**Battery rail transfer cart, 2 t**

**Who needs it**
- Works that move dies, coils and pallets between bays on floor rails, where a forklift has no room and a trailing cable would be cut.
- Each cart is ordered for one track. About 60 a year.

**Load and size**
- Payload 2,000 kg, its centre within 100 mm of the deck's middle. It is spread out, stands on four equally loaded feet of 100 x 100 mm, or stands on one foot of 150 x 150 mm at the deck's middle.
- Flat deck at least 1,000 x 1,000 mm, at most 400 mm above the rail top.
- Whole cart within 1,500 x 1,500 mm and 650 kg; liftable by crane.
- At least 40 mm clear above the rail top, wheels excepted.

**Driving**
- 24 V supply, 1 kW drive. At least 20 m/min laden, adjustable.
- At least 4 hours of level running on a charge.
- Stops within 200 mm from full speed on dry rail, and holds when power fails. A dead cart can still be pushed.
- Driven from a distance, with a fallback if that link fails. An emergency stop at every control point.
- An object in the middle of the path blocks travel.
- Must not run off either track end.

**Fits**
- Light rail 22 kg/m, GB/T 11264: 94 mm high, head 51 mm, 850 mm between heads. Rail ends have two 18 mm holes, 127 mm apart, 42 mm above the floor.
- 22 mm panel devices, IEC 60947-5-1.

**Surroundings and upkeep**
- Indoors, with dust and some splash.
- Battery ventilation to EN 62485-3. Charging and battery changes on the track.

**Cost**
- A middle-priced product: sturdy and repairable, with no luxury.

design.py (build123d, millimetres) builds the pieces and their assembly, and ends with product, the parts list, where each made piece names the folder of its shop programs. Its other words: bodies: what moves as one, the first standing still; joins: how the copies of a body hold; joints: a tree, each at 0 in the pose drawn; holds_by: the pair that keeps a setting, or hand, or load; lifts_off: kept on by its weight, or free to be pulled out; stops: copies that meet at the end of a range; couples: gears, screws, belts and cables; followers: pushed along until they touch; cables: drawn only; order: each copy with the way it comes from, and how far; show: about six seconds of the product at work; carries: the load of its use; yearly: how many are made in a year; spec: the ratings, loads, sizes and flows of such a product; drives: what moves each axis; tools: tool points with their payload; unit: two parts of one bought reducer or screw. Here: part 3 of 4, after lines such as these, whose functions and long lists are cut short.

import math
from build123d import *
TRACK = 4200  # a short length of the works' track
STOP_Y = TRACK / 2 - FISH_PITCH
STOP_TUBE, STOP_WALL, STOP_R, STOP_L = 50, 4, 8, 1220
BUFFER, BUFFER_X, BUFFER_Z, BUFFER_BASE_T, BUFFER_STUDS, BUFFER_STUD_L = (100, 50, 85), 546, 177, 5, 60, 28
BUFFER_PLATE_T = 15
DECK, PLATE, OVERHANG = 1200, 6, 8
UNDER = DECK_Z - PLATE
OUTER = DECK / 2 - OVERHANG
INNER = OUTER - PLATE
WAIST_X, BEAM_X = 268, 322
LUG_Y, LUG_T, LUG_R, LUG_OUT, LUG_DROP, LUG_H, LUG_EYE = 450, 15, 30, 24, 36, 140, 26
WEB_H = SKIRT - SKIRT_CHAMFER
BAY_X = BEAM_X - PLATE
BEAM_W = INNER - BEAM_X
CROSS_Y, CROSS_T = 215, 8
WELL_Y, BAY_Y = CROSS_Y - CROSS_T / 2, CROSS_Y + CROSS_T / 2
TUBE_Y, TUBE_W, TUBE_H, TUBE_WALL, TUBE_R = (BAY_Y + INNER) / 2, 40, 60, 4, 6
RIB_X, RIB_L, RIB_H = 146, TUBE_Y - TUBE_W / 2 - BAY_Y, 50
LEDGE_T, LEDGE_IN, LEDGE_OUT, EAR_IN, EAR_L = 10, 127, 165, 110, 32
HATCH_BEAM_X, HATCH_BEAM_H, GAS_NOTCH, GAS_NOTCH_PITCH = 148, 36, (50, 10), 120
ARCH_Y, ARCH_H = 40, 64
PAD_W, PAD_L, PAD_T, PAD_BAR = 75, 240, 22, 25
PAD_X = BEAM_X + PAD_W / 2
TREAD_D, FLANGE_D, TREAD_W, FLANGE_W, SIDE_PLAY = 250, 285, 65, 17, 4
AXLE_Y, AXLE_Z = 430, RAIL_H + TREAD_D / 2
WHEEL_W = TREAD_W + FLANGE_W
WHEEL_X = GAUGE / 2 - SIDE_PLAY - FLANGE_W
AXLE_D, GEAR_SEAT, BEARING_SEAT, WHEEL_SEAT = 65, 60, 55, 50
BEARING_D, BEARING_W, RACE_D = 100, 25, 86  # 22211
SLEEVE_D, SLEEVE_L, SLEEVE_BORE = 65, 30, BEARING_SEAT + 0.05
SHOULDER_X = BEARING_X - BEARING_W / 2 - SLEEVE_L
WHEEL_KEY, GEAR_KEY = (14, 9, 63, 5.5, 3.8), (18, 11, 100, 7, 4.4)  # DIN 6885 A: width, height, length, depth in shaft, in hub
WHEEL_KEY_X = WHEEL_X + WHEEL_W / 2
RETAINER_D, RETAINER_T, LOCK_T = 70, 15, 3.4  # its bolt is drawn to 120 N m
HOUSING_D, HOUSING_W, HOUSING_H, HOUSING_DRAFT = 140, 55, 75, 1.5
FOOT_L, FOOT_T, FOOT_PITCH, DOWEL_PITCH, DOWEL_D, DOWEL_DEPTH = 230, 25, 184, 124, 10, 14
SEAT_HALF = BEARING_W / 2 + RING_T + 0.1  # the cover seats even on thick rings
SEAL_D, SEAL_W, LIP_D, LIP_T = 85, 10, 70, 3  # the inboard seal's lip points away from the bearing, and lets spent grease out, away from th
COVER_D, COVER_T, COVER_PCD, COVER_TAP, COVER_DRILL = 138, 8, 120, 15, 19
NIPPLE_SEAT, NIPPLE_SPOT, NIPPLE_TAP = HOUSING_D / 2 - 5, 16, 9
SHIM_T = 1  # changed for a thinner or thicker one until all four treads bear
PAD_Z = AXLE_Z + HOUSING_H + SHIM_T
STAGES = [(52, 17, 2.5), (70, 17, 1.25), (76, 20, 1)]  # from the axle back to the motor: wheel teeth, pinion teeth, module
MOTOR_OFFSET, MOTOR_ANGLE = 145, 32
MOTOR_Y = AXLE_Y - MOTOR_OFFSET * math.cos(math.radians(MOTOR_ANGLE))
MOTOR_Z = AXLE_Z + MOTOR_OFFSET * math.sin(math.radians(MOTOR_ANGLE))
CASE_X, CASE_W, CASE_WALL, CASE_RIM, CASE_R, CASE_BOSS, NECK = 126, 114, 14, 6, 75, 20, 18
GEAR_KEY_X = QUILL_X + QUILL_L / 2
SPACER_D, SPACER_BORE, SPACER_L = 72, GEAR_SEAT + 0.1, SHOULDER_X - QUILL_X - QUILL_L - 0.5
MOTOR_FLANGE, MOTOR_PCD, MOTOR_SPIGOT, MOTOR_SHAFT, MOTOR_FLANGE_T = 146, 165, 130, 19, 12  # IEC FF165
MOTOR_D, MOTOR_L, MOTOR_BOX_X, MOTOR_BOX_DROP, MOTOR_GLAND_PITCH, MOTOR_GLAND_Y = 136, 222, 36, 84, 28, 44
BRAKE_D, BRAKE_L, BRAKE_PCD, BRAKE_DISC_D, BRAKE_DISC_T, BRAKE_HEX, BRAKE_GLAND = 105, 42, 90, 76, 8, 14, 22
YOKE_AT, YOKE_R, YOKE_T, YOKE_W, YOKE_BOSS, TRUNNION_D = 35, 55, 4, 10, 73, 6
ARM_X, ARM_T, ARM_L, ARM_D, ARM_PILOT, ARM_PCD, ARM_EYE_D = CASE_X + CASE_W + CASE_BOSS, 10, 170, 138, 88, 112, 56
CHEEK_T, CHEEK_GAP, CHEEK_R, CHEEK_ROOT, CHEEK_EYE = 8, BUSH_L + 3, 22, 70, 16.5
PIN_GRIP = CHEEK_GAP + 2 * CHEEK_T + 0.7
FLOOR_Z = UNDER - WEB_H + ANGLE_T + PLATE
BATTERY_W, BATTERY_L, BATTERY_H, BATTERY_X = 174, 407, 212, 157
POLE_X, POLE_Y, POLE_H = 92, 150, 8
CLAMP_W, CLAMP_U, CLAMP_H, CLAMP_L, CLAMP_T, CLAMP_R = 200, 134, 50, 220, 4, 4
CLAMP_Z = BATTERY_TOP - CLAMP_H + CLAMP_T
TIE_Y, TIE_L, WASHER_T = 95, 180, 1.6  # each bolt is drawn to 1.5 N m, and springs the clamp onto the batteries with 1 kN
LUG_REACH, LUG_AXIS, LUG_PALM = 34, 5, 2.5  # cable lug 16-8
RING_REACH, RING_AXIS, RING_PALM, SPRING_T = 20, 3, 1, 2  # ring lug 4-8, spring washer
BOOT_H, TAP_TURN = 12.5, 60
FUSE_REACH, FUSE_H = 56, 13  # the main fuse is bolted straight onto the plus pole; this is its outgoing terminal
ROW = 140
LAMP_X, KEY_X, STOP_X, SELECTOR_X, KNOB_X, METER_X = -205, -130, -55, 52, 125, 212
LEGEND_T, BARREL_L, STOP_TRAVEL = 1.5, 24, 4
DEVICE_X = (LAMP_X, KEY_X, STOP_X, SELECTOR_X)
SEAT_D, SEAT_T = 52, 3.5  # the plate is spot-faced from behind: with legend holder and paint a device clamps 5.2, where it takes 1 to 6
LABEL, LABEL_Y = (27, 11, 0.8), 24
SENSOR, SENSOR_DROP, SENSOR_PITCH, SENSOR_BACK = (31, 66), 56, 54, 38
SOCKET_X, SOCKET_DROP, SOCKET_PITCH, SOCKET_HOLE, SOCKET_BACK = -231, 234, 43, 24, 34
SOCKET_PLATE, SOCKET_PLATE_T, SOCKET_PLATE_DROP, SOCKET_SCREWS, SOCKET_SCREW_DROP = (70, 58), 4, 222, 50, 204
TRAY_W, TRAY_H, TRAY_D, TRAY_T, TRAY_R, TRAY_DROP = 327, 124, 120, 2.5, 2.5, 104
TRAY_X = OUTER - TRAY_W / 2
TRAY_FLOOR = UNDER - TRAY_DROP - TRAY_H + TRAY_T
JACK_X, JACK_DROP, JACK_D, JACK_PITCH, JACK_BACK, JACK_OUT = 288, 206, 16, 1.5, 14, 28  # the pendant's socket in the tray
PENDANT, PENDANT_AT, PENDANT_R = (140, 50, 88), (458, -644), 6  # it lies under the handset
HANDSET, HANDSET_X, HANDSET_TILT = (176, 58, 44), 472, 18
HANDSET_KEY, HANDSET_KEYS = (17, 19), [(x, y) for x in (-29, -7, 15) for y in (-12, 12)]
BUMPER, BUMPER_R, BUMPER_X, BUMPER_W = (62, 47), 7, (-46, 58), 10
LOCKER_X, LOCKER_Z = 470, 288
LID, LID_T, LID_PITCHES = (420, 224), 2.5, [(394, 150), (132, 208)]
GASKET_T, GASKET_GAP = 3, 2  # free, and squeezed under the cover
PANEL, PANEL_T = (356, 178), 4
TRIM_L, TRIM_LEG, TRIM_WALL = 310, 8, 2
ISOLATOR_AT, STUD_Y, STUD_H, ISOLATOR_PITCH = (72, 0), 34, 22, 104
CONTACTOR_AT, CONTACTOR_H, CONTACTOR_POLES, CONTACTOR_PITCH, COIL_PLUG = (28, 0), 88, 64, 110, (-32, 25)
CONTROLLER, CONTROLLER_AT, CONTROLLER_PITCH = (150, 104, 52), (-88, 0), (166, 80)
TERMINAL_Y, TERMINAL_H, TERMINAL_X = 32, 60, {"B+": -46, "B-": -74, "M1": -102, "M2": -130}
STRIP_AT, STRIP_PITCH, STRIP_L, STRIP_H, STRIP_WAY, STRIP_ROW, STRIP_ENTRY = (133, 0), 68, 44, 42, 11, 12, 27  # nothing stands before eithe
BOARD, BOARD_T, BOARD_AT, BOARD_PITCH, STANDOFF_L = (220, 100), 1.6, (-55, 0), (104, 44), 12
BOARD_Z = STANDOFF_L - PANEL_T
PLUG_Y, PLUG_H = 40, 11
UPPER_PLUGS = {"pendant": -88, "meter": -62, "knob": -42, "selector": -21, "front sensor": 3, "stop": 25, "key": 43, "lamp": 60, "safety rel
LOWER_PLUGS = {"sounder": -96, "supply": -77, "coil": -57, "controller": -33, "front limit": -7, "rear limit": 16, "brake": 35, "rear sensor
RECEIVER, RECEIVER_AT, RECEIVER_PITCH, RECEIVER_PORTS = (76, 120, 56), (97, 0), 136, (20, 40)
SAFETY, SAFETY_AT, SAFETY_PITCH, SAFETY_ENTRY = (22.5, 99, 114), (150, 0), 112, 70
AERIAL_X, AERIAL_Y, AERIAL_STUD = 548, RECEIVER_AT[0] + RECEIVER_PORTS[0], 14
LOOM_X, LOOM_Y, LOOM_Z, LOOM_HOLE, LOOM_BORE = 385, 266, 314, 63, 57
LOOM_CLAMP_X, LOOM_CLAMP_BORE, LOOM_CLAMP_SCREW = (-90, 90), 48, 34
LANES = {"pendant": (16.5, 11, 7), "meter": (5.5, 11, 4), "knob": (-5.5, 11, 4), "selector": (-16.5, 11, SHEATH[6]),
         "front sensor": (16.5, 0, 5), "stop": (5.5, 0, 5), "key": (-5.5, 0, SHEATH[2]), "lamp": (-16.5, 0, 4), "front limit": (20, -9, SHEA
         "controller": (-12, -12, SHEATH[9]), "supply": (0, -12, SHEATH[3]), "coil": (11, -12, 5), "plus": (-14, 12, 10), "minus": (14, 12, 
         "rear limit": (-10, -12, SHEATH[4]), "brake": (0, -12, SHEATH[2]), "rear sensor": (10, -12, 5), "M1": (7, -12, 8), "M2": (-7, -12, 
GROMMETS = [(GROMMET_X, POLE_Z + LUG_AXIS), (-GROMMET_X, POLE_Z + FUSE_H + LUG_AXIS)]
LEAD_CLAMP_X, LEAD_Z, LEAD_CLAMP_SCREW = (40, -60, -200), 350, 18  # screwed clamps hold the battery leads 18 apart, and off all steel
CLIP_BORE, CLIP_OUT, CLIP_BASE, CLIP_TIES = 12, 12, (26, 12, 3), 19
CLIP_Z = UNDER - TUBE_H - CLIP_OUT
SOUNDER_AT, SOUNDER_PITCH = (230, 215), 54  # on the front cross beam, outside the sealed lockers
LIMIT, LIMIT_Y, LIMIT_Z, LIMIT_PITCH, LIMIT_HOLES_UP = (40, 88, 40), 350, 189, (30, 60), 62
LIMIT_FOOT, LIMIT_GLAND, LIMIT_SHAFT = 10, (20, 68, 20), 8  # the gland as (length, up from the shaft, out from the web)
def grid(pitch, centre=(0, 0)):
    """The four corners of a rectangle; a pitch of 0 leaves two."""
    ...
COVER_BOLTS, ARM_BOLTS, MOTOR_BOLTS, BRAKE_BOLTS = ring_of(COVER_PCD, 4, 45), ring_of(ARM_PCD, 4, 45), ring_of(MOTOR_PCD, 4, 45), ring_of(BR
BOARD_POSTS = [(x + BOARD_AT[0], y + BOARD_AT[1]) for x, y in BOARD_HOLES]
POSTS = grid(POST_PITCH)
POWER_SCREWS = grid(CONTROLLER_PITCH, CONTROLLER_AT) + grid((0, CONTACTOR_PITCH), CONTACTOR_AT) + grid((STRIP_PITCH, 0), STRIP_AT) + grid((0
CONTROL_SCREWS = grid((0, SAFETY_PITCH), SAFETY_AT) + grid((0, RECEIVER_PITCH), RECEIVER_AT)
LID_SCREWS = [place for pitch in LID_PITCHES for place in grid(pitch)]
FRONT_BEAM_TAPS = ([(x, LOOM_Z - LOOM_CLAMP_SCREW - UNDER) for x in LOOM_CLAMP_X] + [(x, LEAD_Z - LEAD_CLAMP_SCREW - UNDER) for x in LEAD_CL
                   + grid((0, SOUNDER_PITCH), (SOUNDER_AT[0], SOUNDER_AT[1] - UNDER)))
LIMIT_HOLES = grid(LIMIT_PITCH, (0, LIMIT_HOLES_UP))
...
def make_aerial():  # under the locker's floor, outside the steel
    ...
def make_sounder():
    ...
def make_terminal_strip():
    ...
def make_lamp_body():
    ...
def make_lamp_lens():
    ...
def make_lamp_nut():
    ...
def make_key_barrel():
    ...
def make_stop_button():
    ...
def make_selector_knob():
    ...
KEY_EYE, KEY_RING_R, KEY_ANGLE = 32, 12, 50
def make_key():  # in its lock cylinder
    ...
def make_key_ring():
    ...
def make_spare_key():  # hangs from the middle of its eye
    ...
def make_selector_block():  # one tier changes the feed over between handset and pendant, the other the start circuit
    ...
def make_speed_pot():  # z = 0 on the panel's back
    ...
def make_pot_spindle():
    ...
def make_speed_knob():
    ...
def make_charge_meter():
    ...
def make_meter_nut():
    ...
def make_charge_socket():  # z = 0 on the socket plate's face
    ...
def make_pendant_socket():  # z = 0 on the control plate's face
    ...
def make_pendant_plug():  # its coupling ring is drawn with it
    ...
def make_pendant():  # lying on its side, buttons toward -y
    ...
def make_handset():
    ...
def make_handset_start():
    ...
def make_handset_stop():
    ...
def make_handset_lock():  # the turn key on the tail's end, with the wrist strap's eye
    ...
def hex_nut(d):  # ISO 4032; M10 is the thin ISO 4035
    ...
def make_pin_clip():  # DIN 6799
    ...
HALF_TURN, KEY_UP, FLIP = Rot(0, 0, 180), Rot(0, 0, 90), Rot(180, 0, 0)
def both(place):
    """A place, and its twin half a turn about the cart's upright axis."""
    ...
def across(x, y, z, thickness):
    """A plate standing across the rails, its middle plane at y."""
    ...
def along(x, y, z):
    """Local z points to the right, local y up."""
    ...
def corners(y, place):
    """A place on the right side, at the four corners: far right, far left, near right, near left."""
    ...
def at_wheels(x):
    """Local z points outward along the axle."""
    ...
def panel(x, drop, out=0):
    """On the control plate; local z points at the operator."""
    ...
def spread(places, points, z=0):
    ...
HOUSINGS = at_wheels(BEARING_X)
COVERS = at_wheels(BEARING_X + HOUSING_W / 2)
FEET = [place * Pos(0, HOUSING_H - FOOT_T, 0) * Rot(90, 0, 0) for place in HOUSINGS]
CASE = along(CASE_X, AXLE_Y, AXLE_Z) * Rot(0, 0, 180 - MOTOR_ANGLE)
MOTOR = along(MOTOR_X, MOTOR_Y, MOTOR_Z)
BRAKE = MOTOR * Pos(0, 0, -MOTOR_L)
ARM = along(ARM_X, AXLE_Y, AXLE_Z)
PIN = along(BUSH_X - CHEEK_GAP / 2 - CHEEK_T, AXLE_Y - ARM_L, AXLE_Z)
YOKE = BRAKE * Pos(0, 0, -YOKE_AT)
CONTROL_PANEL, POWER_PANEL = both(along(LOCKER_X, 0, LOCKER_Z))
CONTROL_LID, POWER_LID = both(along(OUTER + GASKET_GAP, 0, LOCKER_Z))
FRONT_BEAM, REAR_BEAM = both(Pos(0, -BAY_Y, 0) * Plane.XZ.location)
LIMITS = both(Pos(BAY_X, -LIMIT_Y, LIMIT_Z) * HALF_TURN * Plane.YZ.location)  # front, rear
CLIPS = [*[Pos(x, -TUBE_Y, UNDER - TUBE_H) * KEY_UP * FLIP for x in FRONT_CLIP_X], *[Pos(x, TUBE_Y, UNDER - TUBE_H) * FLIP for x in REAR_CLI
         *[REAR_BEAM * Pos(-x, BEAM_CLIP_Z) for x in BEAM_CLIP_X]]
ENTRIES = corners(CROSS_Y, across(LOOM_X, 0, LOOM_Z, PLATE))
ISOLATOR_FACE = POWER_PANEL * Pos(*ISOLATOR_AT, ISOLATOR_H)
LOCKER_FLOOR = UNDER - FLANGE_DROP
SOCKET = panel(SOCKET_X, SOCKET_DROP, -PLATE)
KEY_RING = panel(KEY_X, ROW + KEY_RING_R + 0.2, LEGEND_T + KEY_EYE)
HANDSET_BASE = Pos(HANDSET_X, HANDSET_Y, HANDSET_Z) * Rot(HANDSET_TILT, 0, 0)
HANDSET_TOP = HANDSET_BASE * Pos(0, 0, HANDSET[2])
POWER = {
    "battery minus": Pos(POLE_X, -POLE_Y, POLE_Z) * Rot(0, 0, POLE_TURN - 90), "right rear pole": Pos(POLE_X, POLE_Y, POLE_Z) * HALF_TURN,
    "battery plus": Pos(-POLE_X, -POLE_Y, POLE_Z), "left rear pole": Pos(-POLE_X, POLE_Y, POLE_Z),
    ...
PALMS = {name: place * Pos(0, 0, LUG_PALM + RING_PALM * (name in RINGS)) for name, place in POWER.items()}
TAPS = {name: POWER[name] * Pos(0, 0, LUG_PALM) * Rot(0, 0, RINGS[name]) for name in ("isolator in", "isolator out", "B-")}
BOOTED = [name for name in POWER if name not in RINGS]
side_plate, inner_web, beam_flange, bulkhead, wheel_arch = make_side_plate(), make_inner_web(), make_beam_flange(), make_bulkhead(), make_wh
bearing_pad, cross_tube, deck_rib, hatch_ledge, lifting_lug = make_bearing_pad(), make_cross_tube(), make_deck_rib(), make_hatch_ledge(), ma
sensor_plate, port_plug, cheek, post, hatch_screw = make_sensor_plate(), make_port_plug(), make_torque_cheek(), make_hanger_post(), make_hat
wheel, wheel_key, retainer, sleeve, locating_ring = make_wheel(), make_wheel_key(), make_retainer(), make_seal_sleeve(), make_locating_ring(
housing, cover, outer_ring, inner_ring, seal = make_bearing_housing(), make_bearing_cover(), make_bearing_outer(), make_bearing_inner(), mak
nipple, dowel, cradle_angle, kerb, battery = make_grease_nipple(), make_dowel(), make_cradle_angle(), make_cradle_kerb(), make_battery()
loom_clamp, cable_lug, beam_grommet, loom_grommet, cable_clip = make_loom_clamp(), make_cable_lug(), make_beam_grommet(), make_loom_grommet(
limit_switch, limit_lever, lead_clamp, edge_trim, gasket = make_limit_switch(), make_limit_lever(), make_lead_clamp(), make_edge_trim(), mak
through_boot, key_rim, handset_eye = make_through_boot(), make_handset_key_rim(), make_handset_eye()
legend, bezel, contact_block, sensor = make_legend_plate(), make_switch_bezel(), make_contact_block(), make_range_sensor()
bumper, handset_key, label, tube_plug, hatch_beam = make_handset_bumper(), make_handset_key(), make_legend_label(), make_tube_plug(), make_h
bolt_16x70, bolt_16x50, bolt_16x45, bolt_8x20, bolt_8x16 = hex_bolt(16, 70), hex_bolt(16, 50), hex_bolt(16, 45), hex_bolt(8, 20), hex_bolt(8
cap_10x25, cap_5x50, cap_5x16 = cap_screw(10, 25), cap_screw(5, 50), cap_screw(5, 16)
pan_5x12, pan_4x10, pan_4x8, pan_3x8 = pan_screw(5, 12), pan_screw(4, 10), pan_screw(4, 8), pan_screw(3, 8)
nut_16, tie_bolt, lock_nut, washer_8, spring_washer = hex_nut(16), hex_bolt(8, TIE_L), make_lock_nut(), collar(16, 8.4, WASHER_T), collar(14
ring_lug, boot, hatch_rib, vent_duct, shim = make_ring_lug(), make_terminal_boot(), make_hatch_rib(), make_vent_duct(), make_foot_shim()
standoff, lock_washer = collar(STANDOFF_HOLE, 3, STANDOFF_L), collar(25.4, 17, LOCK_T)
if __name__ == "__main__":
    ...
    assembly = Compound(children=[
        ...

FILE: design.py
        HALF_TURN * panel(0, 0, -PLATE) * make_far_plate(),  # Far plate-1
        *[place * side_plate for place in both(along(INNER, 0, UNDER))],  # Side plate
        *[place * inner_web for place in both(along(BAY_X, 0, UNDER))],  # Inner web
        *[place * beam_flange for place in both(Pos(INNER, 0, LOCKER_FLOOR - PLATE))],  # Beam flange
        *[place * vent_duct for place in both(Pos(BEAM_X + BEAM_W / 2, 0, UNDER - TUBE_W / 2))],  # Vent duct
        *[place * bulkhead for place in corners(CROSS_Y, across(BEAM_X + BEAM_W / 2, 0, UNDER, PLATE))],  # Bulkhead
        *[place * wheel_arch for y in (AXLE_Y - ARCH_Y, AXLE_Y + ARCH_Y) for place in corners(y, across(BEAM_X, 0, UNDER, PLATE))],  # Wheel arch
        *[place * Pos(0, PAD_Z + PAD_T - AXLE_Z, 0) * Rot(-90, 0, 0) * bearing_pad for place in at_wheels(PAD_X)],  # Bearing pad
        across(0, -CROSS_Y, UNDER, CROSS_T) * make_front_cross_beam(),  # Front cross beam-1
        across(0, CROSS_Y, UNDER, CROSS_T) * make_rear_cross_beam(),  # Rear cross beam-1
        *[Pos(0, y, UNDER - TUBE_H / 2) * cross_tube for y in (TUBE_Y, -TUBE_Y)],  # Cross tube
        *[place * deck_rib for y in (BAY_Y + RIB_L / 2, INNER - RIB_L / 2) for place in corners(y, along(RIB_X - PLATE / 2, 0, UNDER))],  # Deck rib
        *[place * hatch_ledge for place in both(Pos(0, 0, UNDER - LEDGE_T))],  # Hatch ledge
        *[place * hatch_beam for place in both(along(HATCH_BEAM_X, 0, UNDER - LEDGE_T))],  # Hatch beam
        *[place * lifting_lug for place in corners(LUG_Y, across(OUTER, 0, UNDER, LUG_T))],  # Lifting lug
        panel(TRAY_X, TRAY_DROP, TRAY_D) * FLIP * make_tray(),  # Tray-1
        *[place * sensor_plate for place in both(panel(0, SENSOR_DROP, -2 * PLATE))],  # Sensor plate
        *[place * port_plug for place in at_wheels(OUTER)],  # Port plug

        along(0, AXLE_Y, AXLE_Z) * KEY_UP * make_drive_axle(),  # Drive axle-1
        along(0, -AXLE_Y, AXLE_Z) * KEY_UP * make_idler_axle(),  # Idler axle-1
        *[place * KEY_UP * wheel for place in at_wheels(WHEEL_X)],  # Wheel
        *[place * KEY_UP * Pos(WHEEL_SEAT / 2 - WHEEL_KEY[3], 0, 0) * wheel_key for place in at_wheels(WHEEL_KEY_X)],  # Wheel key
        *[place * retainer for place in at_wheels(WHEEL_X + WHEEL_W)],  # Retainer
        *[place * lock_washer for place in at_wheels(WHEEL_X + WHEEL_W + RETAINER_T)],  # Lock washer
        *[place * bolt_16x45 for place in at_wheels(WHEEL_X + WHEEL_W + RETAINER_T + LOCK_T)],  # Axle bolt
        *[place * sleeve for x in (SHOULDER_X, WHEEL_X - SLEEVE_L) for place in at_wheels(x)],  # Seal sleeve
        *[place * housing for place in HOUSINGS],  # Bearing housing
        *[place * outer_ring for place in HOUSINGS],  # Bearing outer
        *[place * inner_ring for place in HOUSINGS],  # Bearing inner
        *[place * Pos(0, 0, z) * locating_ring for z in (-SEAT_HALF, BEARING_W / 2) for place in HOUSINGS[::2]],  # Locating ring
        *[place * cover for place in COVERS],  # Bearing cover
        *[place * Pos(0, 0, LIP_T + SEAL_W - HOUSING_W / 2) * FLIP * seal for place in HOUSINGS],  # Shaft seal
        *[place * Pos(0, 0, COVER_T - LIP_T) * FLIP * seal for place in COVERS],  # Shaft seal
        *[place * bolt_8x20 for place in spread(COVERS, COVER_BOLTS, COVER_T)],  # Cover bolt
        *[place * Plane.XZ.offset(NIPPLE_SEAT).location * nipple for place in HOUSINGS],  # Grease nipple
        *[place * lock_washer for place in spread(FEET, grid((FOOT_PITCH, 0)))],  # Lock washer
        *[place * bolt_16x50 for place in spread(FEET, grid((FOOT_PITCH, 0)), LOCK_T)],  # Foot bolt
        *[place * Pos(0, 0, -FOOT_T - SHIM_T) * shim for place in FEET],  # Foot shim
        *[place * dowel for place in spread(FEET, grid((DOWEL_PITCH, 0)), -FOOT_T - 20)],  # Dowel

        CASE * make_reducer_case(),  # Reducer case-1
        along(CASE_X, AXLE_Y, AXLE_Z) * KEY_UP * make_reducer_output(),  # Reducer output-1
        CASE * Pos(*SLOW_SHAFT) * make_reducer_slow_shaft(),  # Reducer slow shaft-1
        CASE * Pos(*FAST_SHAFT) * make_reducer_fast_shaft(),  # Reducer fast shaft-1
        along(CASE_X, MOTOR_Y, MOTOR_Z) * make_reducer_input(),  # Reducer input-1
        along(GEAR_KEY_X, AXLE_Y, AXLE_Z + GEAR_SEAT / 2 - GEAR_KEY[3]) * KEY_UP * make_reducer_key(),  # Reducer key-1
        along(SHOULDER_X - SPACER_L, AXLE_Y, AXLE_Z) * make_reducer_spacer(),  # Reducer spacer-1

        MOTOR * make_motor_stator(),  # Motor stator-1
        MOTOR * make_motor_rotor(),  # Motor rotor-1
        *[place * FLIP * cap_10x25 for place in spread([MOTOR], MOTOR_BOLTS, -MOTOR_FLANGE_T)],  # Drive screw
        *[place * cap_10x25 for place in spread([ARM], ARM_BOLTS, ARM_T)],  # Drive screw
        BRAKE * Pos(0, 0, -0.1) * make_brake_disc(),  # Brake disc-1
        BRAKE * make_brake_magnet(),  # Brake magnet-1
        *[place * FLIP * cap_5x50 for place in spread([BRAKE], BRAKE_BOLTS, -BRAKE_L)],  # Brake screw
        YOKE * make_release_yoke(),  # Release yoke-1
        YOKE * Plane.YZ.offset(YOKE_BOSS).location * make_release_lever(),  # Release lever-1
        ARM * make_torque_arm(),  # Torque arm-1
        ARM * Pos(-ARM_L, 0, ARM_T / 2) * make_torque_bush(),  # Torque bush-1
        *[PIN * Pos(0, 0, z) * cheek for z in (0, CHEEK_T + CHEEK_GAP)],  # Torque cheek
        PIN * make_torque_pin(),  # Torque pin-1
        PIN * Pos(0, 0, PIN_GRIP) * KEY_UP * make_pin_clip(),  # Pin clip-1

        *[place * cradle_angle for place in both(Pos(0, -WELL_Y, UNDER - WEB_H))],  # Cradle angle
        Pos(0, 0, FLOOR_Z - PLATE) * make_cradle_floor(),  # Cradle floor-1
        *[place * kerb for place in both(Pos(-BATTERY_X - BATTERY_W / 2 - 1, 0, FLOOR_Z) * KEY_UP)],  # Cradle kerb
        *[place * battery for place in both(Pos(-BATTERY_X, 0, FLOOR_Z))],  # Battery
        Pos(0, 0, CLAMP_Z - CLAMP_T) * make_battery_clamp(),  # Battery clamp-1
        *[Pos(x, y, CLAMP_Z) * washer_8 for x, y in TIE_BOLTS],  # Tie washer
        *[Pos(x, y, CLAMP_Z + WASHER_T) * tie_bolt for x, y in TIE_BOLTS],  # Tie bolt
        POWER["battery plus"] * make_main_fuse(),  # Main fuse-1
        *[place * cable_lug for name, place in POWER.items() if name != "battery plus"],  # Cable lug
        *[place * ring_lug for place in TAPS.values()],  # Ring lug
        *[place * spring_washer for place in PALMS.values()],  # Spring washer
        *[place * Pos(0, 0, SPRING_T) * bolt_8x16 for place in PALMS.values()],  # Terminal bolt
        *[POWER[name] * boot for name in BOOTED],  # Terminal boot
        *[POWER[name] * through_boot for name in ("B-", "contactor in", "contactor out")],  # Through boot
        POWER["isolator in"] * make_charge_tap_boot(),  # Charge tap boot-1
        POWER["isolator out"] * make_control_tap_boot(),  # Control tap boot-1
        *[across(x, -CROSS_Y, z, CROSS_T) * beam_grommet for x, z in GROMMETS],  # Beam grommet
        *[place * loom_grommet for place in corners(LOOM_Y, along(BAY_X, 0, LOOM_Z))],  # Loom grommet
        ENTRIES[0] * make_brake_entry(),  # Brake entry-1
        ENTRIES[1] * make_motor_entry(),  # Motor entry-1
        ENTRIES[2] * make_control_entry(),  # Control entry-1
        ENTRIES[3] * make_power_entry(),  # Power entry-1
        *[place * cable_clip for place in CLIPS],  # Cable clip
        *[place * Pos(0, 0, CLIP_BASE[2]) * pan_4x8 for place in CLIPS],  # Clip screw
        *[FRONT_BEAM * Pos(x, LOOM_Z) * loom_clamp for x in LOOM_CLAMP_X],  # Loom clamp
        *[FRONT_BEAM * Pos(x, LEAD_Z) * lead_clamp for x in LEAD_CLAMP_X],  # Lead clamp
        FRONT_BEAM * Pos(*SOUNDER_AT) * make_sounder(),  # Sounder-1
        *[FRONT_BEAM * Pos(x, y + UNDER, 4) * pan_4x10 for x, y in FRONT_BEAM_TAPS],  # Beam screw
        *[place * limit_switch for place in LIMITS],  # Limit switch
        *[place * limit_lever for place in LIMITS],  # Limit lever
        *[place * cap_5x16 for place in spread(LIMITS, LIMIT_HOLES, LIMIT_FOOT)],  # Switch screw

        *[place * FLIP * post for place in spread([CONTROL_PANEL, POWER_PANEL], POSTS, -PANEL_T)],  # Hanger post
        *[place * bolt_8x16 for place in spread([CONTROL_PANEL, POWER_PANEL], POSTS)],  # Post screw
        CONTROL_LID * make_control_cover(),  # Control cover-1
        POWER_LID * make_power_cover(),  # Power cover-1
        *[place * Pos(0, 0, -GASKET_T) * gasket for place in (CONTROL_LID, POWER_LID)],  # Cover gasket
        POWER_LID * Pos(*ISOLATOR_AT) * make_isolator_seal(),  # Isolator seal-1
        *[place * pan_5x12 for place in spread([CONTROL_LID, POWER_LID], LID_SCREWS, LID_T)],  # Cover screw
        *[plate * edge * edge_trim for plate in (CONTROL_PANEL, POWER_PANEL) for edge in both(Pos(0, PANEL[1] / 2, -PANEL_T / 2))],  # Edge trim
        POWER_PANEL * Pos(0, 0, -PANEL_T) * make_electrical_plate(),  # Electrical plate-1
        POWER_PANEL * Pos(*ISOLATOR_AT) * make_isolator(),  # Isolator-1
        ISOLATOR_FACE * make_isolator_handle(),  # Isolator handle-1
        POWER_PANEL * Pos(*CONTACTOR_AT) * make_contactor(),  # Contactor-1
        POWER_PANEL * Pos(*CONTACTOR_AT, CONTACTOR_H + LUG_PALM) * make_precharge_resistor(),  # Precharge resistor-1
        POWER_PANEL * Pos(*CONTROLLER_AT) * make_controller(),  # Controller-1
        POWER_PANEL * Pos(*STRIP_AT) * make_terminal_strip(),  # Terminal strip-1
        *[place * pan_4x8 for place in spread([POWER_PANEL], POWER_SCREWS, 4)],  # Unit screw
        CONTROL_PANEL * Pos(0, 0, -PANEL_T) * make_board_plate(),  # Board plate-1
        *[place * standoff for place in spread([CONTROL_PANEL], BOARD_POSTS, -PANEL_T)],  # Board standoff
        CONTROL_PANEL * Pos(*BOARD_AT, BOARD_Z) * make_relay_board(),  # Relay board-1
        *[place * pan_3x8 for place in spread([CONTROL_PANEL], BOARD_POSTS, BOARD_Z + BOARD_T)],  # Board screw
        CONTROL_PANEL * Pos(*SAFETY_AT) * make_safety_relay(),  # Safety relay-1
        CONTROL_PANEL * Pos(*RECEIVER_AT) * make_receiver(),  # Receiver-1
        *[place * pan_4x8 for place in spread([CONTROL_PANEL], CONTROL_SCREWS, 4)],  # Unit screw
        Pos(AERIAL_X, AERIAL_Y, LOCKER_FLOOR - PLATE) * make_aerial(),  # Aerial-1
        Pos(AERIAL_X, AERIAL_Y, LOCKER_FLOOR) * hex_nut(6),  # Aerial nut-1

        *[panel(x, ROW) * legend for x in DEVICE_X],  # Legend plate
        *[panel(x, ROW - LABEL_Y, 2 * LEGEND_T) * label for x in DEVICE_X],  # Legend label
        panel(LAMP_X, ROW, LEGEND_T) * make_lamp_body(),  # Lamp body-1
        panel(LAMP_X, ROW, LEGEND_T + 6) * make_lamp_lens(),  # Lamp lens-1
        panel(LAMP_X, ROW, -SEAT_T) * make_lamp_nut(),  # Lamp nut-1
        panel(KEY_X, ROW, LEGEND_T) * make_key_barrel(),  # Key barrel-1
        panel(KEY_X, ROW, LEGEND_T) * Rot(0, 0, KEY_ANGLE) * make_key(),  # Key-1
        KEY_RING * make_key_ring(),  # Key ring-1
        KEY_RING * Pos(0, -KEY_RING_R - 1.45, 0) * make_spare_key(),  # Spare key-1
        panel(STOP_X, ROW, LEGEND_T) * bezel,  # Stop bezel-1
        panel(STOP_X, ROW, LEGEND_T) * make_stop_button(),  # Stop button-1
        panel(SELECTOR_X, ROW, LEGEND_T) * bezel,  # Selector bezel-1
        panel(SELECTOR_X, ROW, LEGEND_T) * Rot(0, 0, 45) * make_selector_knob(),  # Selector knob-1
        *[panel(x, ROW, -SEAT_T) * contact_block for x in (KEY_X, STOP_X)],  # Contact block
        panel(SELECTOR_X, ROW, -SEAT_T) * make_selector_block(),  # Selector block-1
        panel(KNOB_X, ROW, -PLATE) * make_speed_pot(),  # Speed pot-1
        panel(KNOB_X, ROW, -PLATE) * make_pot_spindle(),  # Pot spindle-1
        panel(KNOB_X, ROW) * hex_nut(10),  # Pot nut-1
        panel(KNOB_X, ROW, 1) * make_speed_knob(),  # Speed knob-1
        panel(METER_X, ROW) * make_charge_meter(),  # Charge meter-1
        panel(METER_X, ROW, -PLATE) * make_meter_nut(),  # Meter nut-1
        *[place * sensor for place in both(panel(0, SENSOR_DROP))],  # Range sensor
        *[place * FLIP * pan_4x8 for place in spread(both(panel(0, SENSOR_DROP)), grid((SENSOR_PITCH, 0)), -2 * PLATE - 3)],  # Sensor screw
        panel(SOCKET_X, SOCKET_PLATE_DROP, -PLATE - SOCKET_PLATE_T) * make_socket_plate(),  # Socket plate-1
        SOCKET * make_charge_socket(),  # Charge socket-1
        *[panel(x, drop) * pan_4x10 for x, drop in grid((SOCKET_SCREWS, 0), (SOCKET_X, SOCKET_SCREW_DROP))],  # Socket screw
        *[place * pan_4x8 for place in spread([SOCKET], grid((SOCKET_PITCH, 0)), 3)],  # Unit screw
        panel(JACK_X, JACK_DROP) * make_pendant_socket(),  # Pendant socket-1
        panel(JACK_X, JACK_DROP) * make_pendant_plug(),  # Pendant plug-1

        Pos(*PENDANT_AT, TRAY_FLOOR) * make_pendant(),  # Pendant-1
        HANDSET_BASE * make_handset(),  # Handset-1
        *[HANDSET_BASE * Pos(x, 0) * bumper for x in BUMPER_X],  # Handset bumper
        *[place * handset_key for place in spread([HANDSET_TOP], HANDSET_KEYS)],  # Handset key
        *[place * key_rim for place in spread([HANDSET_TOP], HANDSET_KEYS)],  # Handset key rim
        HANDSET_TOP * Pos(-65, 13) * make_handset_start(),  # Handset start-1
        HANDSET_TOP * Pos(-65, -10) * make_handset_stop(),  # Handset stop-1
        HANDSET_TOP * along(HANDSET[0] / 2, 0, -14) * make_handset_lock(),  # Handset lock-1
        *[place * handset_eye for place in spread([HANDSET_TOP], grid((0, 30), (74, 0)))],  # Handset eye
    ])


# ================================================================ Product
YELLOW, PRIMER, STEEL, ZINC = "#f5b400 paint", "#8e2620 paint", "blackened steel", "zinc steel"
S235, C45, GALVANISED = "mild steel S235", "steel C45", "galvanised steel DX51D"
UP, DOWN, RIGHT, LEFT, FAR, NEAR = [0, 0, 1], [0, 0, -1], [1, 0, 0], [-1, 0, 0], [0, 1, 0], [0, -1, 0]
PITCH = {4: 0.7, 5: 0.8, 6: 1, 8: 1.25, 10: 1.5, 16: 2}


def made(name, material=S235, finish=YELLOW):
    return {name: {"folder": name.lower().replace(" ", "_"), "material": material, "finish": finish}}


def bought(name, sold_as, finish, material, grams, **more):
    return {name: {"bought": sold_as, "finish": finish, "material": material, "grams": grams, **more}}


def thread(d, places, start, end, male=False, pitch=None):
    return [{"male": male, "d": d, "pitch": pitch or PITCH[d], "from": [x, y, start], "to": [x, y, end]} for x, y in places]


def turned(points, angle, centre=(0, 0)):
    return [(centre[0] + v.X, centre[1] + v.Y) for v in (Vector(p).rotate(Axis.Z, angle) for p in points)]


def copies(name, *numbers):
    return [f"{name}-{n}" for n in numbers]


def first(name, count):
    return copies(name, *range(1, count + 1))


def put(names, way=None, travel=60, **more):
    names = [names] if isinstance(names, str) else names
    return {"put": names, **({"from": way, "travel": travel} if way else {}), **more}


def group(name, *steps):
    return {"group": name, "steps": list(steps)}


def named_in(steps):
    return [name for step in steps for name in (named_in(step["steps"]) if "steps" in step else step["put"]) if name[0] != "@"]


def point(place, x=0, y=0, z=0):
    return list((place * Pos(x, y, z)).position)


def lead(d, colour, *way):
    """A cable on the cart: straight runs between the given points, with each corner rounded."""
    way = [Vector(*p) for p in way]
    runs = [(b - a).normalized() for a, b in zip(way, way[1:])]
    through = [(way[0], runs[0])]
    for corner, before, after in zip(way[1:], runs, runs[1:]):
        cut = 3.2 * d * math.tan(math.radians(before.get_angle(after)) / 2)
        through += [(corner - before * cut, before), (corner + after * cut, after)]
    return {"d": d, "finish": f"{colour} rubber", "through": [["cart", list(p), list(v)] for p, v in through + [(way[-1], runs[-1])]]}


def lug(name, out=0):
    """The mouth of a terminal's lug, or a point straight out of it."""
    return point(POWER[name], LUG_REACH + out, 0, LUG_AXIS)


def tap(name, out=0):
    return point(TAPS[name], RING_REACH + out, 0, RING_AXIS)


def plug(name, z=BOARD_Z + BOARD_T + PLUG_H):
    """A place over a socket of the board, on the board plate."""
    x, y = (UPPER_PLUGS[name], PLUG_Y) if name in UPPER_PLUGS else (LOWER_PLUGS[name], -PLUG_Y)
    return BOARD_AT[0] + x, BOARD_AT[1] + y, z


def on(plate, *places):
    return [point(plate, *place) for place in places]


EDGE, HEAVY_EDGE, PLUG_ARCH = PANEL[1] / 2 + 13, PANEL[1] / 2 + 15, 52  # leads come from behind a mounting plate round its trimmed edges, and arch over to their sockets


def loom_lead(name, colour, *way):
    return lead(LANES[name][2], colour, *way)


def lane(name, x, end=-1):
    """A place on a lead's run across the cart, beside the front (-1) or the rear (1) cross beam."""
    return x, end * (LOOM_Y + LANES[name][0]), LOOM_Z + LANES[name][1]


def bend_at(name, side, end=-1):
    """Where a lead turns between inner web and bulkhead."""
    return lane(name, side * (LOOM_X + LANES[name][0]), end)


def round_edge(plate, name, x, edge, z):
    """From a height z before a mounting plate round its edge, to the lead's run behind it."""
    back = LOOM_X + LANES[name][0] - LOCKER_X
    return on(plate, (x, edge, z), (x, edge, back), (x, LOOM_Z + LANES[name][1] - LOCKER_Z, back))


def from_board(name, end=-1):
    x, y, _ = plug(name)
    return [*on(CONTROL_PANEL, plug(name), plug(name, PLUG_ARCH)), *round_edge(CONTROL_PANEL, name, x, math.copysign(EDGE, y), PLUG_ARCH), bend_at(name, 1, end)]


def from_power(name, *places, edge=EDGE, end=-1):
    x, _, z = places[-1]
    return [*on(POWER_PANEL, *places), *round_edge(POWER_PANEL, name, x, edge, z), bend_at(name, -1, end)]


def over_axle(name, x):
    """Out of the front loom and up to the clip under the cross tube."""
    return [lane(name, x), (x, -LOOM_Y - 66, lane(name, x)[2]), (x, 26 - TUBE_Y, CLIP_Z)]


def panel_lead(name, x, top, back):
    """From its socket on the board to the top of a panel device."""
    return loom_lead(name, "black", *from_board(name), *over_axle(name, x), (x, back - OUTER, CLIP_Z), point(panel(x, ROW), 0, top, -back))


def sensor_end(end):
    return [(0, end * (TUBE_Y + 60), CLIP_Z), (0, end * (TUBE_Y + 110), UNDER - SENSOR_DROP), (0, end * (OUTER - SENSOR_BACK), UNDER - SENSOR_DROP)]


def battery_lead(name, colour, terminal, way_in, slant, locker_end):
    """From the battery well through its grommet, along the clamps over the front loom, and into the power locker."""
    (x, z), y = way_in, lane(name, 0)[1]
    start = Vector(*lug(terminal))
    way = Vector(*lug(terminal, 1)) - start
    return loom_lead(name, colour, start, start + way * ((x - start.X) / way.X), (x, y, z), (x - slant, y, LEAD_Z), (-240, y, LEAD_Z), lane(name, -290),
                     *from_power(name, locker_end, edge=HEAVY_EDGE)[::-1])


def controller_lug(name):
    return TERMINAL_X[name], TERMINAL_Y + LUG_REACH, TERMINAL_H + LUG_AXIS


def motor_lead(name, side):
    """From the controller along the rear cross beam to the motor's terminal box."""
    gland = (MOTOR_BOX_X + side * MOTOR_GLAND_PITCH / 2, MOTOR_Y - MOTOR_GLAND_Y, MOTOR_Z - MOTOR_BOX_DROP)
    y = BAY_Y + 13.5 - side * 4.5
    return loom_lead(name, "black", *from_power(name, controller_lug(name), end=1), lane(name, -280, 1), (-280, y, gland[2]), (gland[0], y, gland[2]), gland)


def strip_entry(way, row):
    """A wire entry of the terminal strip, in its upper (1) or lower (-1) row; the ways count from the isolator."""
    return STRIP_AT[0] + (way - 3) * STRIP_WAY, STRIP_AT[1] + row * STRIP_L / 2, STRIP_ENTRY


def plus_tap(name, way, row):
    """From a ring lug on the isolator straight to its fuse in the terminal strip."""
    entry = strip_entry(way, row)
    return lead(4, "red", tap(name), tap(name, (entry[0] - ISOLATOR_AT[0]) / math.sin(math.radians(TAP_TURN)) - RING_REACH), point(POWER_PANEL, *entry))


def limit_gland(end, out=0):
    return point(LIMITS[end], -LIMIT[0] / 2 - LIMIT_GLAND[0] - out, *LIMIT_GLAND[1:])


def link(start, end):
    return lead(8, "red", lug(start), lug(start, 28), lug(end, 28), lug(end))


def pendant_lead():
    """From its plug, coiled in the tray, to the pendant."""
    radius, y, z = 42, PENDANT_AT[1] - 2, UNDER - JACK_DROP
    coil = lead(7, "black", (JACK_X, -OUTER - JACK_OUT, z), (JACK_X, y, z))
    for quarter in range(1, 39):
        a = math.radians(180 + 90 * quarter)
        rise = 5 * min(quarter, 4) + 2.2 * max(quarter - 4, 0)
        coil["through"].append(["cart", [JACK_X + radius + radius * math.cos(a), y + radius * math.sin(a), z + rise], [-math.sin(a), math.cos(a), 0.04]])
    boot = (PENDANT_AT[0] + PENDANT[0] / 2 + 18, PENDANT_AT[1], TRAY_FLOOR + PENDANT[2] / 2)
    x, back, top, turn = JACK_X + 2 * radius, -OUTER - 13, z + rise, boot[0] + 26
    coil["through"] += lead(7, "black", (x, y + 10, top), (x, back, top), (440, back, top), (520, back, boot[2] + 30), (turn, back, boot[2] + 30), (turn, *boot[1:]), boot)["through"]
    return coil


REDUCER = "three-stage helical reducer, 47.9:1, hollow shaft 60, input IEC FF165"
MOTOR_NAME = "PM DC traction motor 24 V 1 kW 1500 rpm, IEC FF165"
BRAKE_NAME = "spring-applied disc brake 8 N m, 24 V 25 W, with hand release"
BUFFER_NAME = "cellular polyurethane buffer 100 x 50 x 80, 250 J, on a steel base with two M8 studs"
ISOLATOR_NAME, JACK_NAME = "battery isolator switch 48 V 200 A, long neck, lockable", "keyed round connector M16, twelve poles, 24 V 3 A"
LIMIT_NAME = "roller-lever limit switch EN 50041, IP67, two positively opening contacts 24 V 6 A"
BEARING_NAME = "spherical roller bearing 22211 W33, with grease groove, 55 x 100 x 25"
LAMP_NAME, KEY_NAME = "pilot lamp 22 mm, green LED 24 V 0.5 W", "key switch head 22 mm, with two keys on a ring"
STOP_NAME, SELECTOR_NAME = "emergency stop head 22 mm, 40 mm mushroom, latching", "selector switch head 22 mm"
POT_NAME, HANDSET_NAME, LEGEND_NAME = "potentiometer 5 k, M10 bush", "radio handset, six keys, start and stop", "legend holder 22 mm with its blank insert"
M22 = thread(22, [(0, 0)], -SEAT_T - LEGEND_T, -BARREL_L, True, 1)
STUDS = thread(8, grid((0, 2 * STUD_Y)), STUD_H, STUD_H - 14)
RATIO = math.prod(wheel_teeth / pinion_teeth for wheel_teeth, pinion_teeth, _ in STAGES)
MOTOR_RPM, MOTOR_NM, GEAR_EFFICIENCY = 1500, 6.4, 0.92
CART_KG, RAIL_KG_M, STOPS_KG, PAYLOAD_KG = 560, 22.3, 38, 2000  # the cart's mass is an estimate
TRAVEL = STOP_Y - STOP_TUBE / 2 - BUFFER_PLATE_T - BUFFER[2] - OUTER  # the end plates touch the buffers
LIMIT_STOP = TRAVEL - 160  # where the cart comes to rest after a limit switch has tripped
PULL = round(MOTOR_NM * RATIO * GEAR_EFFICIENCY / (TREAD_D / 2000), -1)  # N at the treads; the controller allows twice the rated current
ROLL = round(360 / (math.pi * TREAD_D), 4)  # degrees of the axles for each mm of travel
SPEED = round(MOTOR_RPM / 60 / RATIO * math.pi * TREAD_D)

PIECES = {
    **bought("Rail", "light rail 22 kg/m, GB/T 11264", "#54443a paint", "steel C45", RAIL_KG_M * TRACK),
    **made("Stop bar", finish="dark grey paint"), **made("Stop lug", finish="dark grey paint"), **made("Stop spacer", finish=ZINC),
    **made("Buffer plate", finish="dark grey paint"), **made("Limit cam", finish="dark grey paint"),
    **{key: value for name in ("Deck", "Hatch", "Control plate", "Far plate", "Side plate", "Inner web", "Beam flange", "Bulkhead", "Wheel arch", "Bearing pad",
                               "Front cross beam", "Rear cross beam", "Cross tube", "Deck rib", "Hatch ledge", "Hatch beam", "Lifting lug", "Tray", "Torque cheek", "Cradle angle",
                               "Cradle floor", "Cradle kerb", "Hanger post", "Hatch rib", "Vent duct", "Power cover", "Control cover") for key, value in made(name).items()},
    **made("Sensor plate", finish=PRIMER), **made("Socket plate", finish=PRIMER),
    **made("Wheel", "alloy steel 42CrMo4", "steel"),
    **made("Drive axle", C45, "steel"), **made("Idler axle", C45, "steel"), **made("Seal sleeve", C45, "steel"),
    **made("Retainer", S235, STEEL), **made("Reducer spacer", S235, STEEL), **made("Locating ring", S235, STEEL), **made("Torque pin", C45, ZINC),
    **made("Bearing housing", "ductile iron", "dark grey paint"), **made("Bearing cover", S235, STEEL), **made("Torque arm", S235, "dark grey paint"),
    **made("Battery clamp", GALVANISED, ZINC), **made("Electrical plate", GALVANISED, ZINC), **made("Board plate", GALVANISED, ZINC), **made("Foot shim", GALVANISED, ZINC),
    **made("Relay board", "FR4", "green plastic"), **made("Stop shim", GALVANISED, ZINC), **made("Cover gasket", "foam", "black rubber"),  # closed-cell EPDM
    **bought("Tube plug", "ribbed plug for square tube 50 x 50 x 4", "black plastic", "LDPE", 17),
    **bought("Buffer", BUFFER_NAME, "black rubber", "foam", 210),
    **bought("Buffer base", BUFFER_NAME, ZINC, S235, 215, threads=thread(8, grid((BUFFER_STUDS, 0)), 0, -BUFFER_STUD_L, True)),
    **bought("Port plug", "snap-in hole plug 70", "black plastic", "LDPE", 14),
    **bought("Lock washer", "wedge lock washer pair M16, DIN 25201", ZINC, C45, 7),
    **bought("Wheel key", "parallel key DIN 6885 A 14 x 9 x 63", "steel", C45, 59),
    **bought("Reducer key", "parallel key DIN 6885 A 18 x 11 x 100", "steel", C45, 149),
    **bought("Bearing outer", BEARING_NAME, "steel", "bearing steel 100Cr6", 300), **bought("Bearing inner", BEARING_NAME, "steel", "bearing steel 100Cr6", 510),
    **bought("Shaft seal", "radial shaft seal 65 x 85 x 10", "black rubber", "rubber NBR", 32),
    **bought("Grease nipple", "grease nipple DIN 71412 A M6", ZINC, S235, 3, threads=thread(6, [(0, 0)], 0, -5.5, True)),
    **bought("Reducer case", REDUCER, "#3c6a8c paint", "cast iron", 15500,
             threads=thread(10, turned(MOTOR_BOLTS, MOTOR_ANGLE, (MOTOR_OFFSET, 0)), -NECK - CASE_WALL, -NECK)
             + thread(10, turned(ARM_BOLTS, MOTOR_ANGLE), CASE_W + CASE_BOSS, CASE_W)),
    **bought("Reducer output", REDUCER, "steel", "case-hardening steel 16MnCr5", 5000), **bought("Reducer slow shaft", REDUCER, "steel", "case-hardening steel 16MnCr5", 1450),
    **bought("Reducer fast shaft", REDUCER, "steel", "case-hardening steel 16MnCr5", 720), **bought("Reducer input", REDUCER, "steel", "case-hardening steel 16MnCr5", 220),
    **bought("Motor stator", MOTOR_NAME, "#3c6a8c paint", S235, 12000, threads=thread(5, BRAKE_BOLTS, -MOTOR_L, 12 - MOTOR_L)),
    **bought("Motor rotor", MOTOR_NAME, "copper", C45, 6500),
    **bought("Brake magnet", BRAKE_NAME, ZINC, S235, 1900), **bought("Brake disc", BRAKE_NAME, "dark grey plastic", "aluminium 6061-T6", 110),
    **bought("Release yoke", BRAKE_NAME, ZINC, S235, 80, threads=[{"male": False, "d": 8, "pitch": PITCH[8], "from": [YOKE_BOSS, 0, 0], "to": [YOKE_BOSS - 14, 0, 0]}]),
    **bought("Release lever", "screw-in hand lever M8, 170 long, with ball knob", "red paint", S235, 130, threads=thread(8, [(0, 0)], 0, -12, True)),
    **bought("Torque bush", "rubber-metal bush 16 x 36 x 26", "black rubber", "rubber NR", 70),
    **bought("Battery", "sealed lead-acid traction battery 12 V 120 Ah", "#3a3d40 plastic", "ABS", 40000, threads=thread(8, POLES, BATTERY_H + POLE_H, BATTERY_H + POLE_H - 14)),
    **bought("Main fuse", "battery pole fuse 100 A 58 V DC, breaks 10 kA, in its bolt-on holder", "black plastic", "PBT-GF30 V0", 70,
             threads=thread(8, [(FUSE_REACH, 0)], FUSE_H, FUSE_H - 14)),
    **bought("Isolator", ISOLATOR_NAME, "black plastic", "PBT-GF30 V0", 340, threads=STUDS), **bought("Isolator handle", ISOLATOR_NAME, "red plastic", "PA6-GF30", 20),
    **bought("Precharge resistor", "precharge resistor 220 ohm 5 W, with two M8 ring terminals", "white plastic", "copper", 12),
    **bought("Cable lug", "cable lug 16 mm2, M8", "tin", "copper", 12),
    **bought("Ring lug", "ring lug 4 mm2, M8", "tin", "copper", 2), **bought("Spring washer", "spring washer DIN 127 B 8", ZINC, "spring steel", 1.6),
    **bought("Terminal boot", "insulating boot for an M8 lug", "black rubber", "rubber EPDM", 4),
    **{key: value for name, outlet in (("Through boot", "opposite"), ("Charge tap boot", "right-hand"), ("Control tap boot", "left-hand"))
       for key, value in bought(name, f"insulating boot for an M8 lug, with {outlet} tap outlet", "black rubber", "rubber EPDM", 5).items()},
    **bought("Beam grommet", "grommet 17 x 22 for 8 mm plate", "black rubber", "rubber EPDM", 4),
    **bought("Loom grommet", "grommet 57 x 63 for 6 mm plate", "black rubber", "rubber EPDM", 10),
    **bought("Isolator seal", "sealing grommet 44 x 50 for 2.5 mm sheet", "black rubber", "rubber EPDM", 6),
    **{key: value for name, ways in (("Brake entry", 3), ("Motor entry", 2), ("Control entry", 13), ("Power entry", 6))
       for key, value in bought(name, f"split cable entry seal 63, IP65, {ways} ways", "black rubber", "rubber EPDM", 40).items()},
    **bought("Edge trim", f"push-on edge trim for 4 mm plate, {TRIM_L} long", "black rubber", "rubber EPDM", 16),
    **bought("Cable clip", "screw-on cable saddle M4 with two ties", "white plastic", "PA6", 2), **bought("Loom clamp", "screw-on cable bundle clamp 48", "black plastic", "PA6", 10),

    **bought("Lead clamp", "screw-on stand-off clamp for two cables of 10", "black plastic", "PA6", 9),
    **bought("Controller", "four-quadrant DC motor controller 24 V 150 A with neutral interlock, contactor and brake outputs", "#2b3f66 plastic", "aluminium A380", 1300,
             threads=thread(8, TERMINALS, TERMINAL_H, TERMINAL_H - 14)),
    **bought("Contactor", "main contactor 125 A with mirror contact, coil 24 V 8 W", "black plastic", "PBT-GF30 V0", 450, threads=thread(8, grid((0, CONTACTOR_POLES)), CONTACTOR_H, CONTACTOR_H - 14)),
    **bought("Safety relay", "safety relay 24 V 2 W, two channels with cross-fault detection, monitored start, contacts 6 A", "#f2c800 plastic", "PA6 V0", 190),
    **bought("Receiver", "radio receiver 24 V 4 W with two stop relays, start relay and link relay", "#e0482c plastic", "PA6-GF30", 440),
    **bought("Aerial", "puck aerial 433 MHz on an M6 stud", "black plastic", "ABS", 25, threads=thread(6, [(0, 0)], 0, AERIAL_STUD, True)),
    **bought("Sounder", "travel sounder 24 V 1 W, IP67", "black plastic", "ABS", 40),
    **bought("Terminal strip", "terminal strip 6 mm2 on rail, with a 30 A charging fuse and a 5 A control fuse", "light grey plastic", "PA6 V0", 140),
    **bought("Legend plate", LEGEND_NAME, "black plastic", "ABS", 3), **bought("Legend label", LEGEND_NAME, "white plastic", "ABS", 0.3),
    **bought("Lamp body", LAMP_NAME, "black plastic", "PC V0", 16, threads=M22), **bought("Lamp lens", LAMP_NAME, "#12e04a plastic", "PC", 4),
    **bought("Lamp nut", "ring nut M22 x 1", "black plastic", "PA6", 3, threads=thread(22, [(0, 0)], 0, -8, pitch=1)),
    **bought("Key barrel", KEY_NAME, "chrome", "zinc", 50, threads=M22), **bought("Key", KEY_NAME, "chrome", "nickel silver", 60),
    **bought("Key ring", KEY_NAME, "chrome", "spring steel", 1), **bought("Spare key", KEY_NAME, "chrome", "nickel silver", 8),
    **bought("Stop bezel", STOP_NAME, "black plastic", "PA6", 10, threads=M22), **bought("Stop button", STOP_NAME, "#d41c24 plastic", "PA6", 25),
    **bought("Selector bezel", SELECTOR_NAME, "chrome", "zinc", 40, threads=M22), **bought("Selector knob", SELECTOR_NAME, "black plastic", "PA6", 12),
    **bought("Contact block", "two-pole contact block 24 V 6 A, positively opening, with M22 x 1 collar", "dark grey plastic", "PA6 V0", 35, threads=thread(22, [(0, 0)], 0, -26, pitch=1)),
    **bought("Selector block", "two-tier contact block 24 V 6 A, 2 NO + 2 NC, with M22 x 1 collar", "dark grey plastic", "PA6 V0", 55, threads=thread(22, [(0, 0)], 0, -26, pitch=1)),
    **bought("Speed pot", POT_NAME, ZINC, "zinc", 22, threads=thread(10, [(0, 0)], 0, 12, True, 0.75)), **bought("Pot spindle", POT_NAME, "brass", "brass C360", 7),
    **bought("Speed knob", "push-on knob 22 for a 6 mm D shaft", "black plastic", "ABS", 5),
    **bought("Charge meter", "battery charge meter 52 mm, 24 V 0.5 W", "black plastic", "ABS", 80, threads=thread(52, [(0, 0)], -PLATE, -30, True, 1.5)),
    **bought("Meter nut", "ring nut M52 x 1.5", "black plastic", "PA6", 10, threads=thread(52, [(0, 0)], 0, -10, pitch=1.5)),
    **bought("Range sensor", "optical range sensor 0.3 to 3 m, 24 V 1 W, switching output", "#26221f plastic", "PC", 70),
    **bought("Limit switch", LIMIT_NAME, "#3c6a8c paint", "aluminium A380", 260), **bought("Limit lever", LIMIT_NAME, ZINC, S235, 70),
    **bought("Pendant socket", JACK_NAME, "chrome", "zinc", 18, threads=thread(JACK_D, [(0, 0)], 0, -JACK_BACK, True, JACK_PITCH)), **bought("Pendant plug", JACK_NAME, "black plastic", "PA6", 12),
    **bought("Charge socket", "flanged charging socket, three poles, 30 A", "black plastic", "PA6 V0", 40),
    **bought("Pendant", "push-button pendant 24 V: start, forward, reverse, two-pole latching stop", "#e86a1c plastic", "ABS", 260),
    **bought("Handset", HANDSET_NAME, "#e8482c plastic", "PA6-GF30", 210), **bought("Handset bumper", HANDSET_NAME, "black plastic", "PA6", 8),
    **bought("Handset key", HANDSET_NAME, "white plastic", "ABS", 1), **bought("Handset start", HANDSET_NAME, "#4fc08a plastic", "ABS", 2),
    **bought("Handset stop", HANDSET_NAME, "#8c1420 plastic", "ABS", 4), **bought("Handset lock", HANDSET_NAME, "black plastic", "ABS", 3),
    **bought("Handset eye", HANDSET_NAME, "black plastic", "ABS", 1), **bought("Handset key rim", HANDSET_NAME, "black plastic", "ABS", 0.3),
    "Hatch screw": {"bought": "ISO10642 M6x16", "finish": YELLOW},
    **{name: {"bought": standard} for name, standard in {
        "Stop bolt": "ISO4017 M16x70", "Stop nut": "ISO4032 M16", "Axle bolt": "ISO4017 M16x45", "Cover bolt": "ISO4017 M8x20",
        "Foot bolt": "ISO4017 M16x50", "Dowel": "ISO2338 10x30", "Drive screw": "ISO4762 M10x25", "Brake screw": "ISO4762 M5x50",
        "Pin clip": "DIN6799 12", "Tie bolt": f"ISO4017 M8x{TIE_L}", "Tie washer": "ISO7089 M8", "Buffer nut": "ISO7040 M8", "Terminal bolt": "ISO4017 M8x16",
        "Post screw": "ISO4017 M8x16", "Beam screw": "ISO7045 M4x10", "Cover screw": "ISO7045 M5x12", "Board standoff": f"STANDOFF M3x{STANDOFF_L}",
        "Board screw": "ISO7045 M3x8", "Unit screw": "ISO7045 M4x8", "Sensor screw": "ISO7045 M4x8", "Socket screw": "ISO7045 M4x10",
        "Pot nut": "ISO4035 M10x0.75", "Aerial nut": "ISO4032 M6", "Clip screw": "ISO7045 M4x8", "Switch screw": "ISO4762 M5x16"}.items()},
}


# ---- Joins; the frame's are MIG fillet welds. Screws without a lock washer or lock nut are set with medium thread-locker.
# Corners count 1 to 4: far right, far left, near right, near left
def corner_joins(k):
    side, end = 2 - k % 2, (k + 1) // 2
    web, skirt, tube = f"Inner web-{side}", f"Side plate-{side}", f"Cross tube-{end}"
    beam, plate = ("Rear cross beam-1", "Far plate-1") if end == 1 else ("Front cross beam-1", "Control plate-1")
    seams = {
        f"Bulkhead-{k}": ["Deck-1", web, skirt, f"Beam flange-{side}"], f"Wheel arch-{k}": ["Deck-1", web, f"Bearing pad-{k}"], f"Wheel arch-{k + 4}": ["Deck-1", web, f"Bearing pad-{k}"],
        web: [f"Bearing pad-{k}", beam, tube, plate], skirt: [plate, f"Lifting lug-{k}", f"Wheel arch-{k}", f"Wheel arch-{k + 4}"],
        f"Deck rib-{k}": ["Deck-1", beam, tube], f"Deck rib-{k + 4}": ["Deck-1", tube, plate], f"Hatch ledge-{side}": [beam], f"Hatch beam-{side}": [beam],
        f"Beam flange-{side}": [plate], f"Stop bar-{end}": [f"Stop lug-{k}", f"Buffer plate-{k}"]}
    return [[a, b, "weld"] for a, others in seams.items() for b in others] + [
        [f"Wheel-{k}", AXLES[end], "press"], [f"Bearing inner-{k}", AXLES[end], "press"], [f"Port plug-{k}", skirt, "snap"],
        [f"Shaft seal-{k}", f"Bearing housing-{k}", "press"], [f"Shaft seal-{k + 4}", f"Bearing cover-{k}", "press"],
        [f"Loom grommet-{k}", web, "snap"], [ENTRY_SEALS[k - 1], f"Bulkhead-{k}", "snap"], [f"Buffer-{k}", f"Buffer base-{k}", "glue"],  # bonded by its maker
        *[[name, f"Bearing pad-{k}", "press"] for name in copies("Dowel", 2 * k - 1, 2 * k)]]


AXLES = {1: "Drive axle-1", 2: "Idler axle-1"}
ENTRY_SEALS = ["Brake entry-1", "Motor entry-1", "Control entry-1", "Power entry-1"]
BOOTS = dict(zip([*BOOTED, "B-", "contactor in", "contactor out", "isolator in", "isolator out"],
                 [*first("Terminal boot", len(BOOTED)), *first("Through boot", 3), "Charge tap boot-1", "Control tap boot-1"]))
SEAMS = {
    "Deck-1": ["Control plate-1", "Far plate-1", "Front cross beam-1", "Rear cross beam-1", *first("Side plate", 2), *first("Inner web", 2), *first("Cross tube", 2), *first("Hatch ledge", 2),
               *first("Vent duct", 2)],
    "Hatch-1": first("Hatch rib", 3), "Stop bar-1": ["Limit cam-1"], "Stop bar-2": ["Limit cam-2"],
    "Inner web-1": ["Vent duct-1", *first("Hanger post", 4)], "Inner web-2": ["Vent duct-2", *copies("Hanger post", 5, 6, 7, 8)], "Side plate-1": ["Vent duct-1"], "Side plate-2": ["Vent duct-2"],
    "Beam flange-1": ["Inner web-1", "Side plate-1"], "Beam flange-2": ["Inner web-2", "Side plate-2"], "Hatch beam-1": ["Hatch ledge-1"], "Hatch beam-2": ["Hatch ledge-2"],
    "Control plate-1": ["Tray-1", "Sensor plate-1"], "Far plate-1": ["Sensor plate-2"],
    "Front cross beam-1": ["Cradle angle-1"], "Rear cross beam-1": ["Cradle angle-2", *first("Torque cheek", 2)],
    "Cradle floor-1": [*first("Cradle angle", 2), *first("Cradle kerb", 2)]}
JOINS = [
    *[[a, b, "weld"] for a, others in SEAMS.items() for b in others], *[join for k in (1, 2, 3, 4) for join in corner_joins(k)],
    *[[BOOTS[name], f"Terminal bolt-{k}", "press"] for k, name in enumerate(POWER, 1)], ["Torque bush-1", "Torque arm-1", "press"],
    ["Speed knob-1", "Pot spindle-1", "press"],  # a spring in the knob grips the spindle's flat
    *[[name, "Board plate-1", "press"] for name in first("Board standoff", 6)], *[[name, "Front cross beam-1", "snap"] for name in first("Beam grommet", 2)],
    ["Cover gasket-1", "Control cover-1", "glue"], ["Cover gasket-2", "Power cover-1", "glue"], ["Isolator seal-1", "Power cover-1", "snap"],
    *[[name, plate, "clamp"] for name, plate in zip(first("Edge trim", 4), ["Board plate-1"] * 2 + ["Electrical plate-1"] * 2)],
    ["Key ring-1", "Key-1", "linked"], ["Spare key-1", "Key ring-1", "linked"], ["Pendant-1", "Tray-1", "rests"],
    ["Handset-1", "Pendant-1", "rests"],  # it also leans on the tray's front, and is picked up for use
    *[[name, f"Stop bar-{(k + 1) // 2}", "press"] for k, name in enumerate(first("Tube plug", 4), 1)]]


# ---- Order of assembly
def axle_end_steps(k):
    """Housing, bearing and wheel go onto one end of an axle. The right-hand bearing is located by two rings; the left one floats."""
    way, end = RIGHT if k % 2 else LEFT, (k + 1) // 2
    rings = [[put(f"Locating ring-{n}", way, 200)] * (k % 2) for n in (end, end + 2)]
    return [
        put(f"Seal sleeve-{k}", way, 200),
        group(f"housing {k}", put(f"Bearing housing-{k}"), put(f"Shaft seal-{k}", way), put(f"Grease nipple-{k}", DOWN, 20)), put(f"@housing {k}", way, 200),
        *rings[0], put([f"Bearing outer-{k}", f"Bearing inner-{k}"], way, 200), *rings[1], put(f"Seal sleeve-{k + 4}", way, 200),
        group(f"cover {k}", put(f"Bearing cover-{k}"), put(f"Shaft seal-{k + 4}", [-v for v in way], 30)), put(f"@cover {k}", way, 200),
        put(copies("Cover bolt", *range(4 * k - 3, 4 * k + 1)), way, 120), put(f"Wheel key-{k}", UP, 80),
        put(f"Wheel-{k}", way, 120), put(f"Retainer-{k}", way, 30), put(f"Lock washer-{k}", way, 30), put(f"Axle bolt-{k}", way)]


REDUCER_PARTS = ["Reducer case-1", "Reducer output-1", "Reducer slow shaft-1", "Reducer fast shaft-1", "Reducer input-1"]
HANDSET_PARTS = ["Handset-1", *first("Handset bumper", 2), *first("Handset key", 6), *first("Handset key rim", 6), "Handset start-1", "Handset stop-1", "Handset lock-1",
                 *first("Handset eye", 2)]


def stop_steps(end):
    """An end stop is welded up, gets its buffers, and is set on the rails."""
    pair, (inward, outward) = (2 * end - 1, 2 * end), (NEAR, FAR) if end == 1 else (FAR, NEAR)
    return [group(f"stop {end}", put(f"Stop bar-{end}"), put(f"Stop lug-{pair[0]}", RIGHT, 150), put(f"Stop lug-{pair[1]}", LEFT, 150),
                  put(copies("Buffer plate", *pair), inward, 30), put(f"Limit cam-{end}", UP, 60),
                  *[put([f"Buffer base-{k}", f"Buffer-{k}"], inward, 40) for k in pair], put(copies("Buffer nut", *range(4 * end - 3, 4 * end + 1)), outward, 30)),
            put(f"@stop {end}", UP, 120)]


def under_ledge(right, left):
    """Onto the battery poles: down through the hatch, and then out under its ledges."""
    return [put(names, path=[[0, 0, 15], [x, 0, 0], [0, 0, 140]]) for names, x in ((right, -20), (left, 20))]
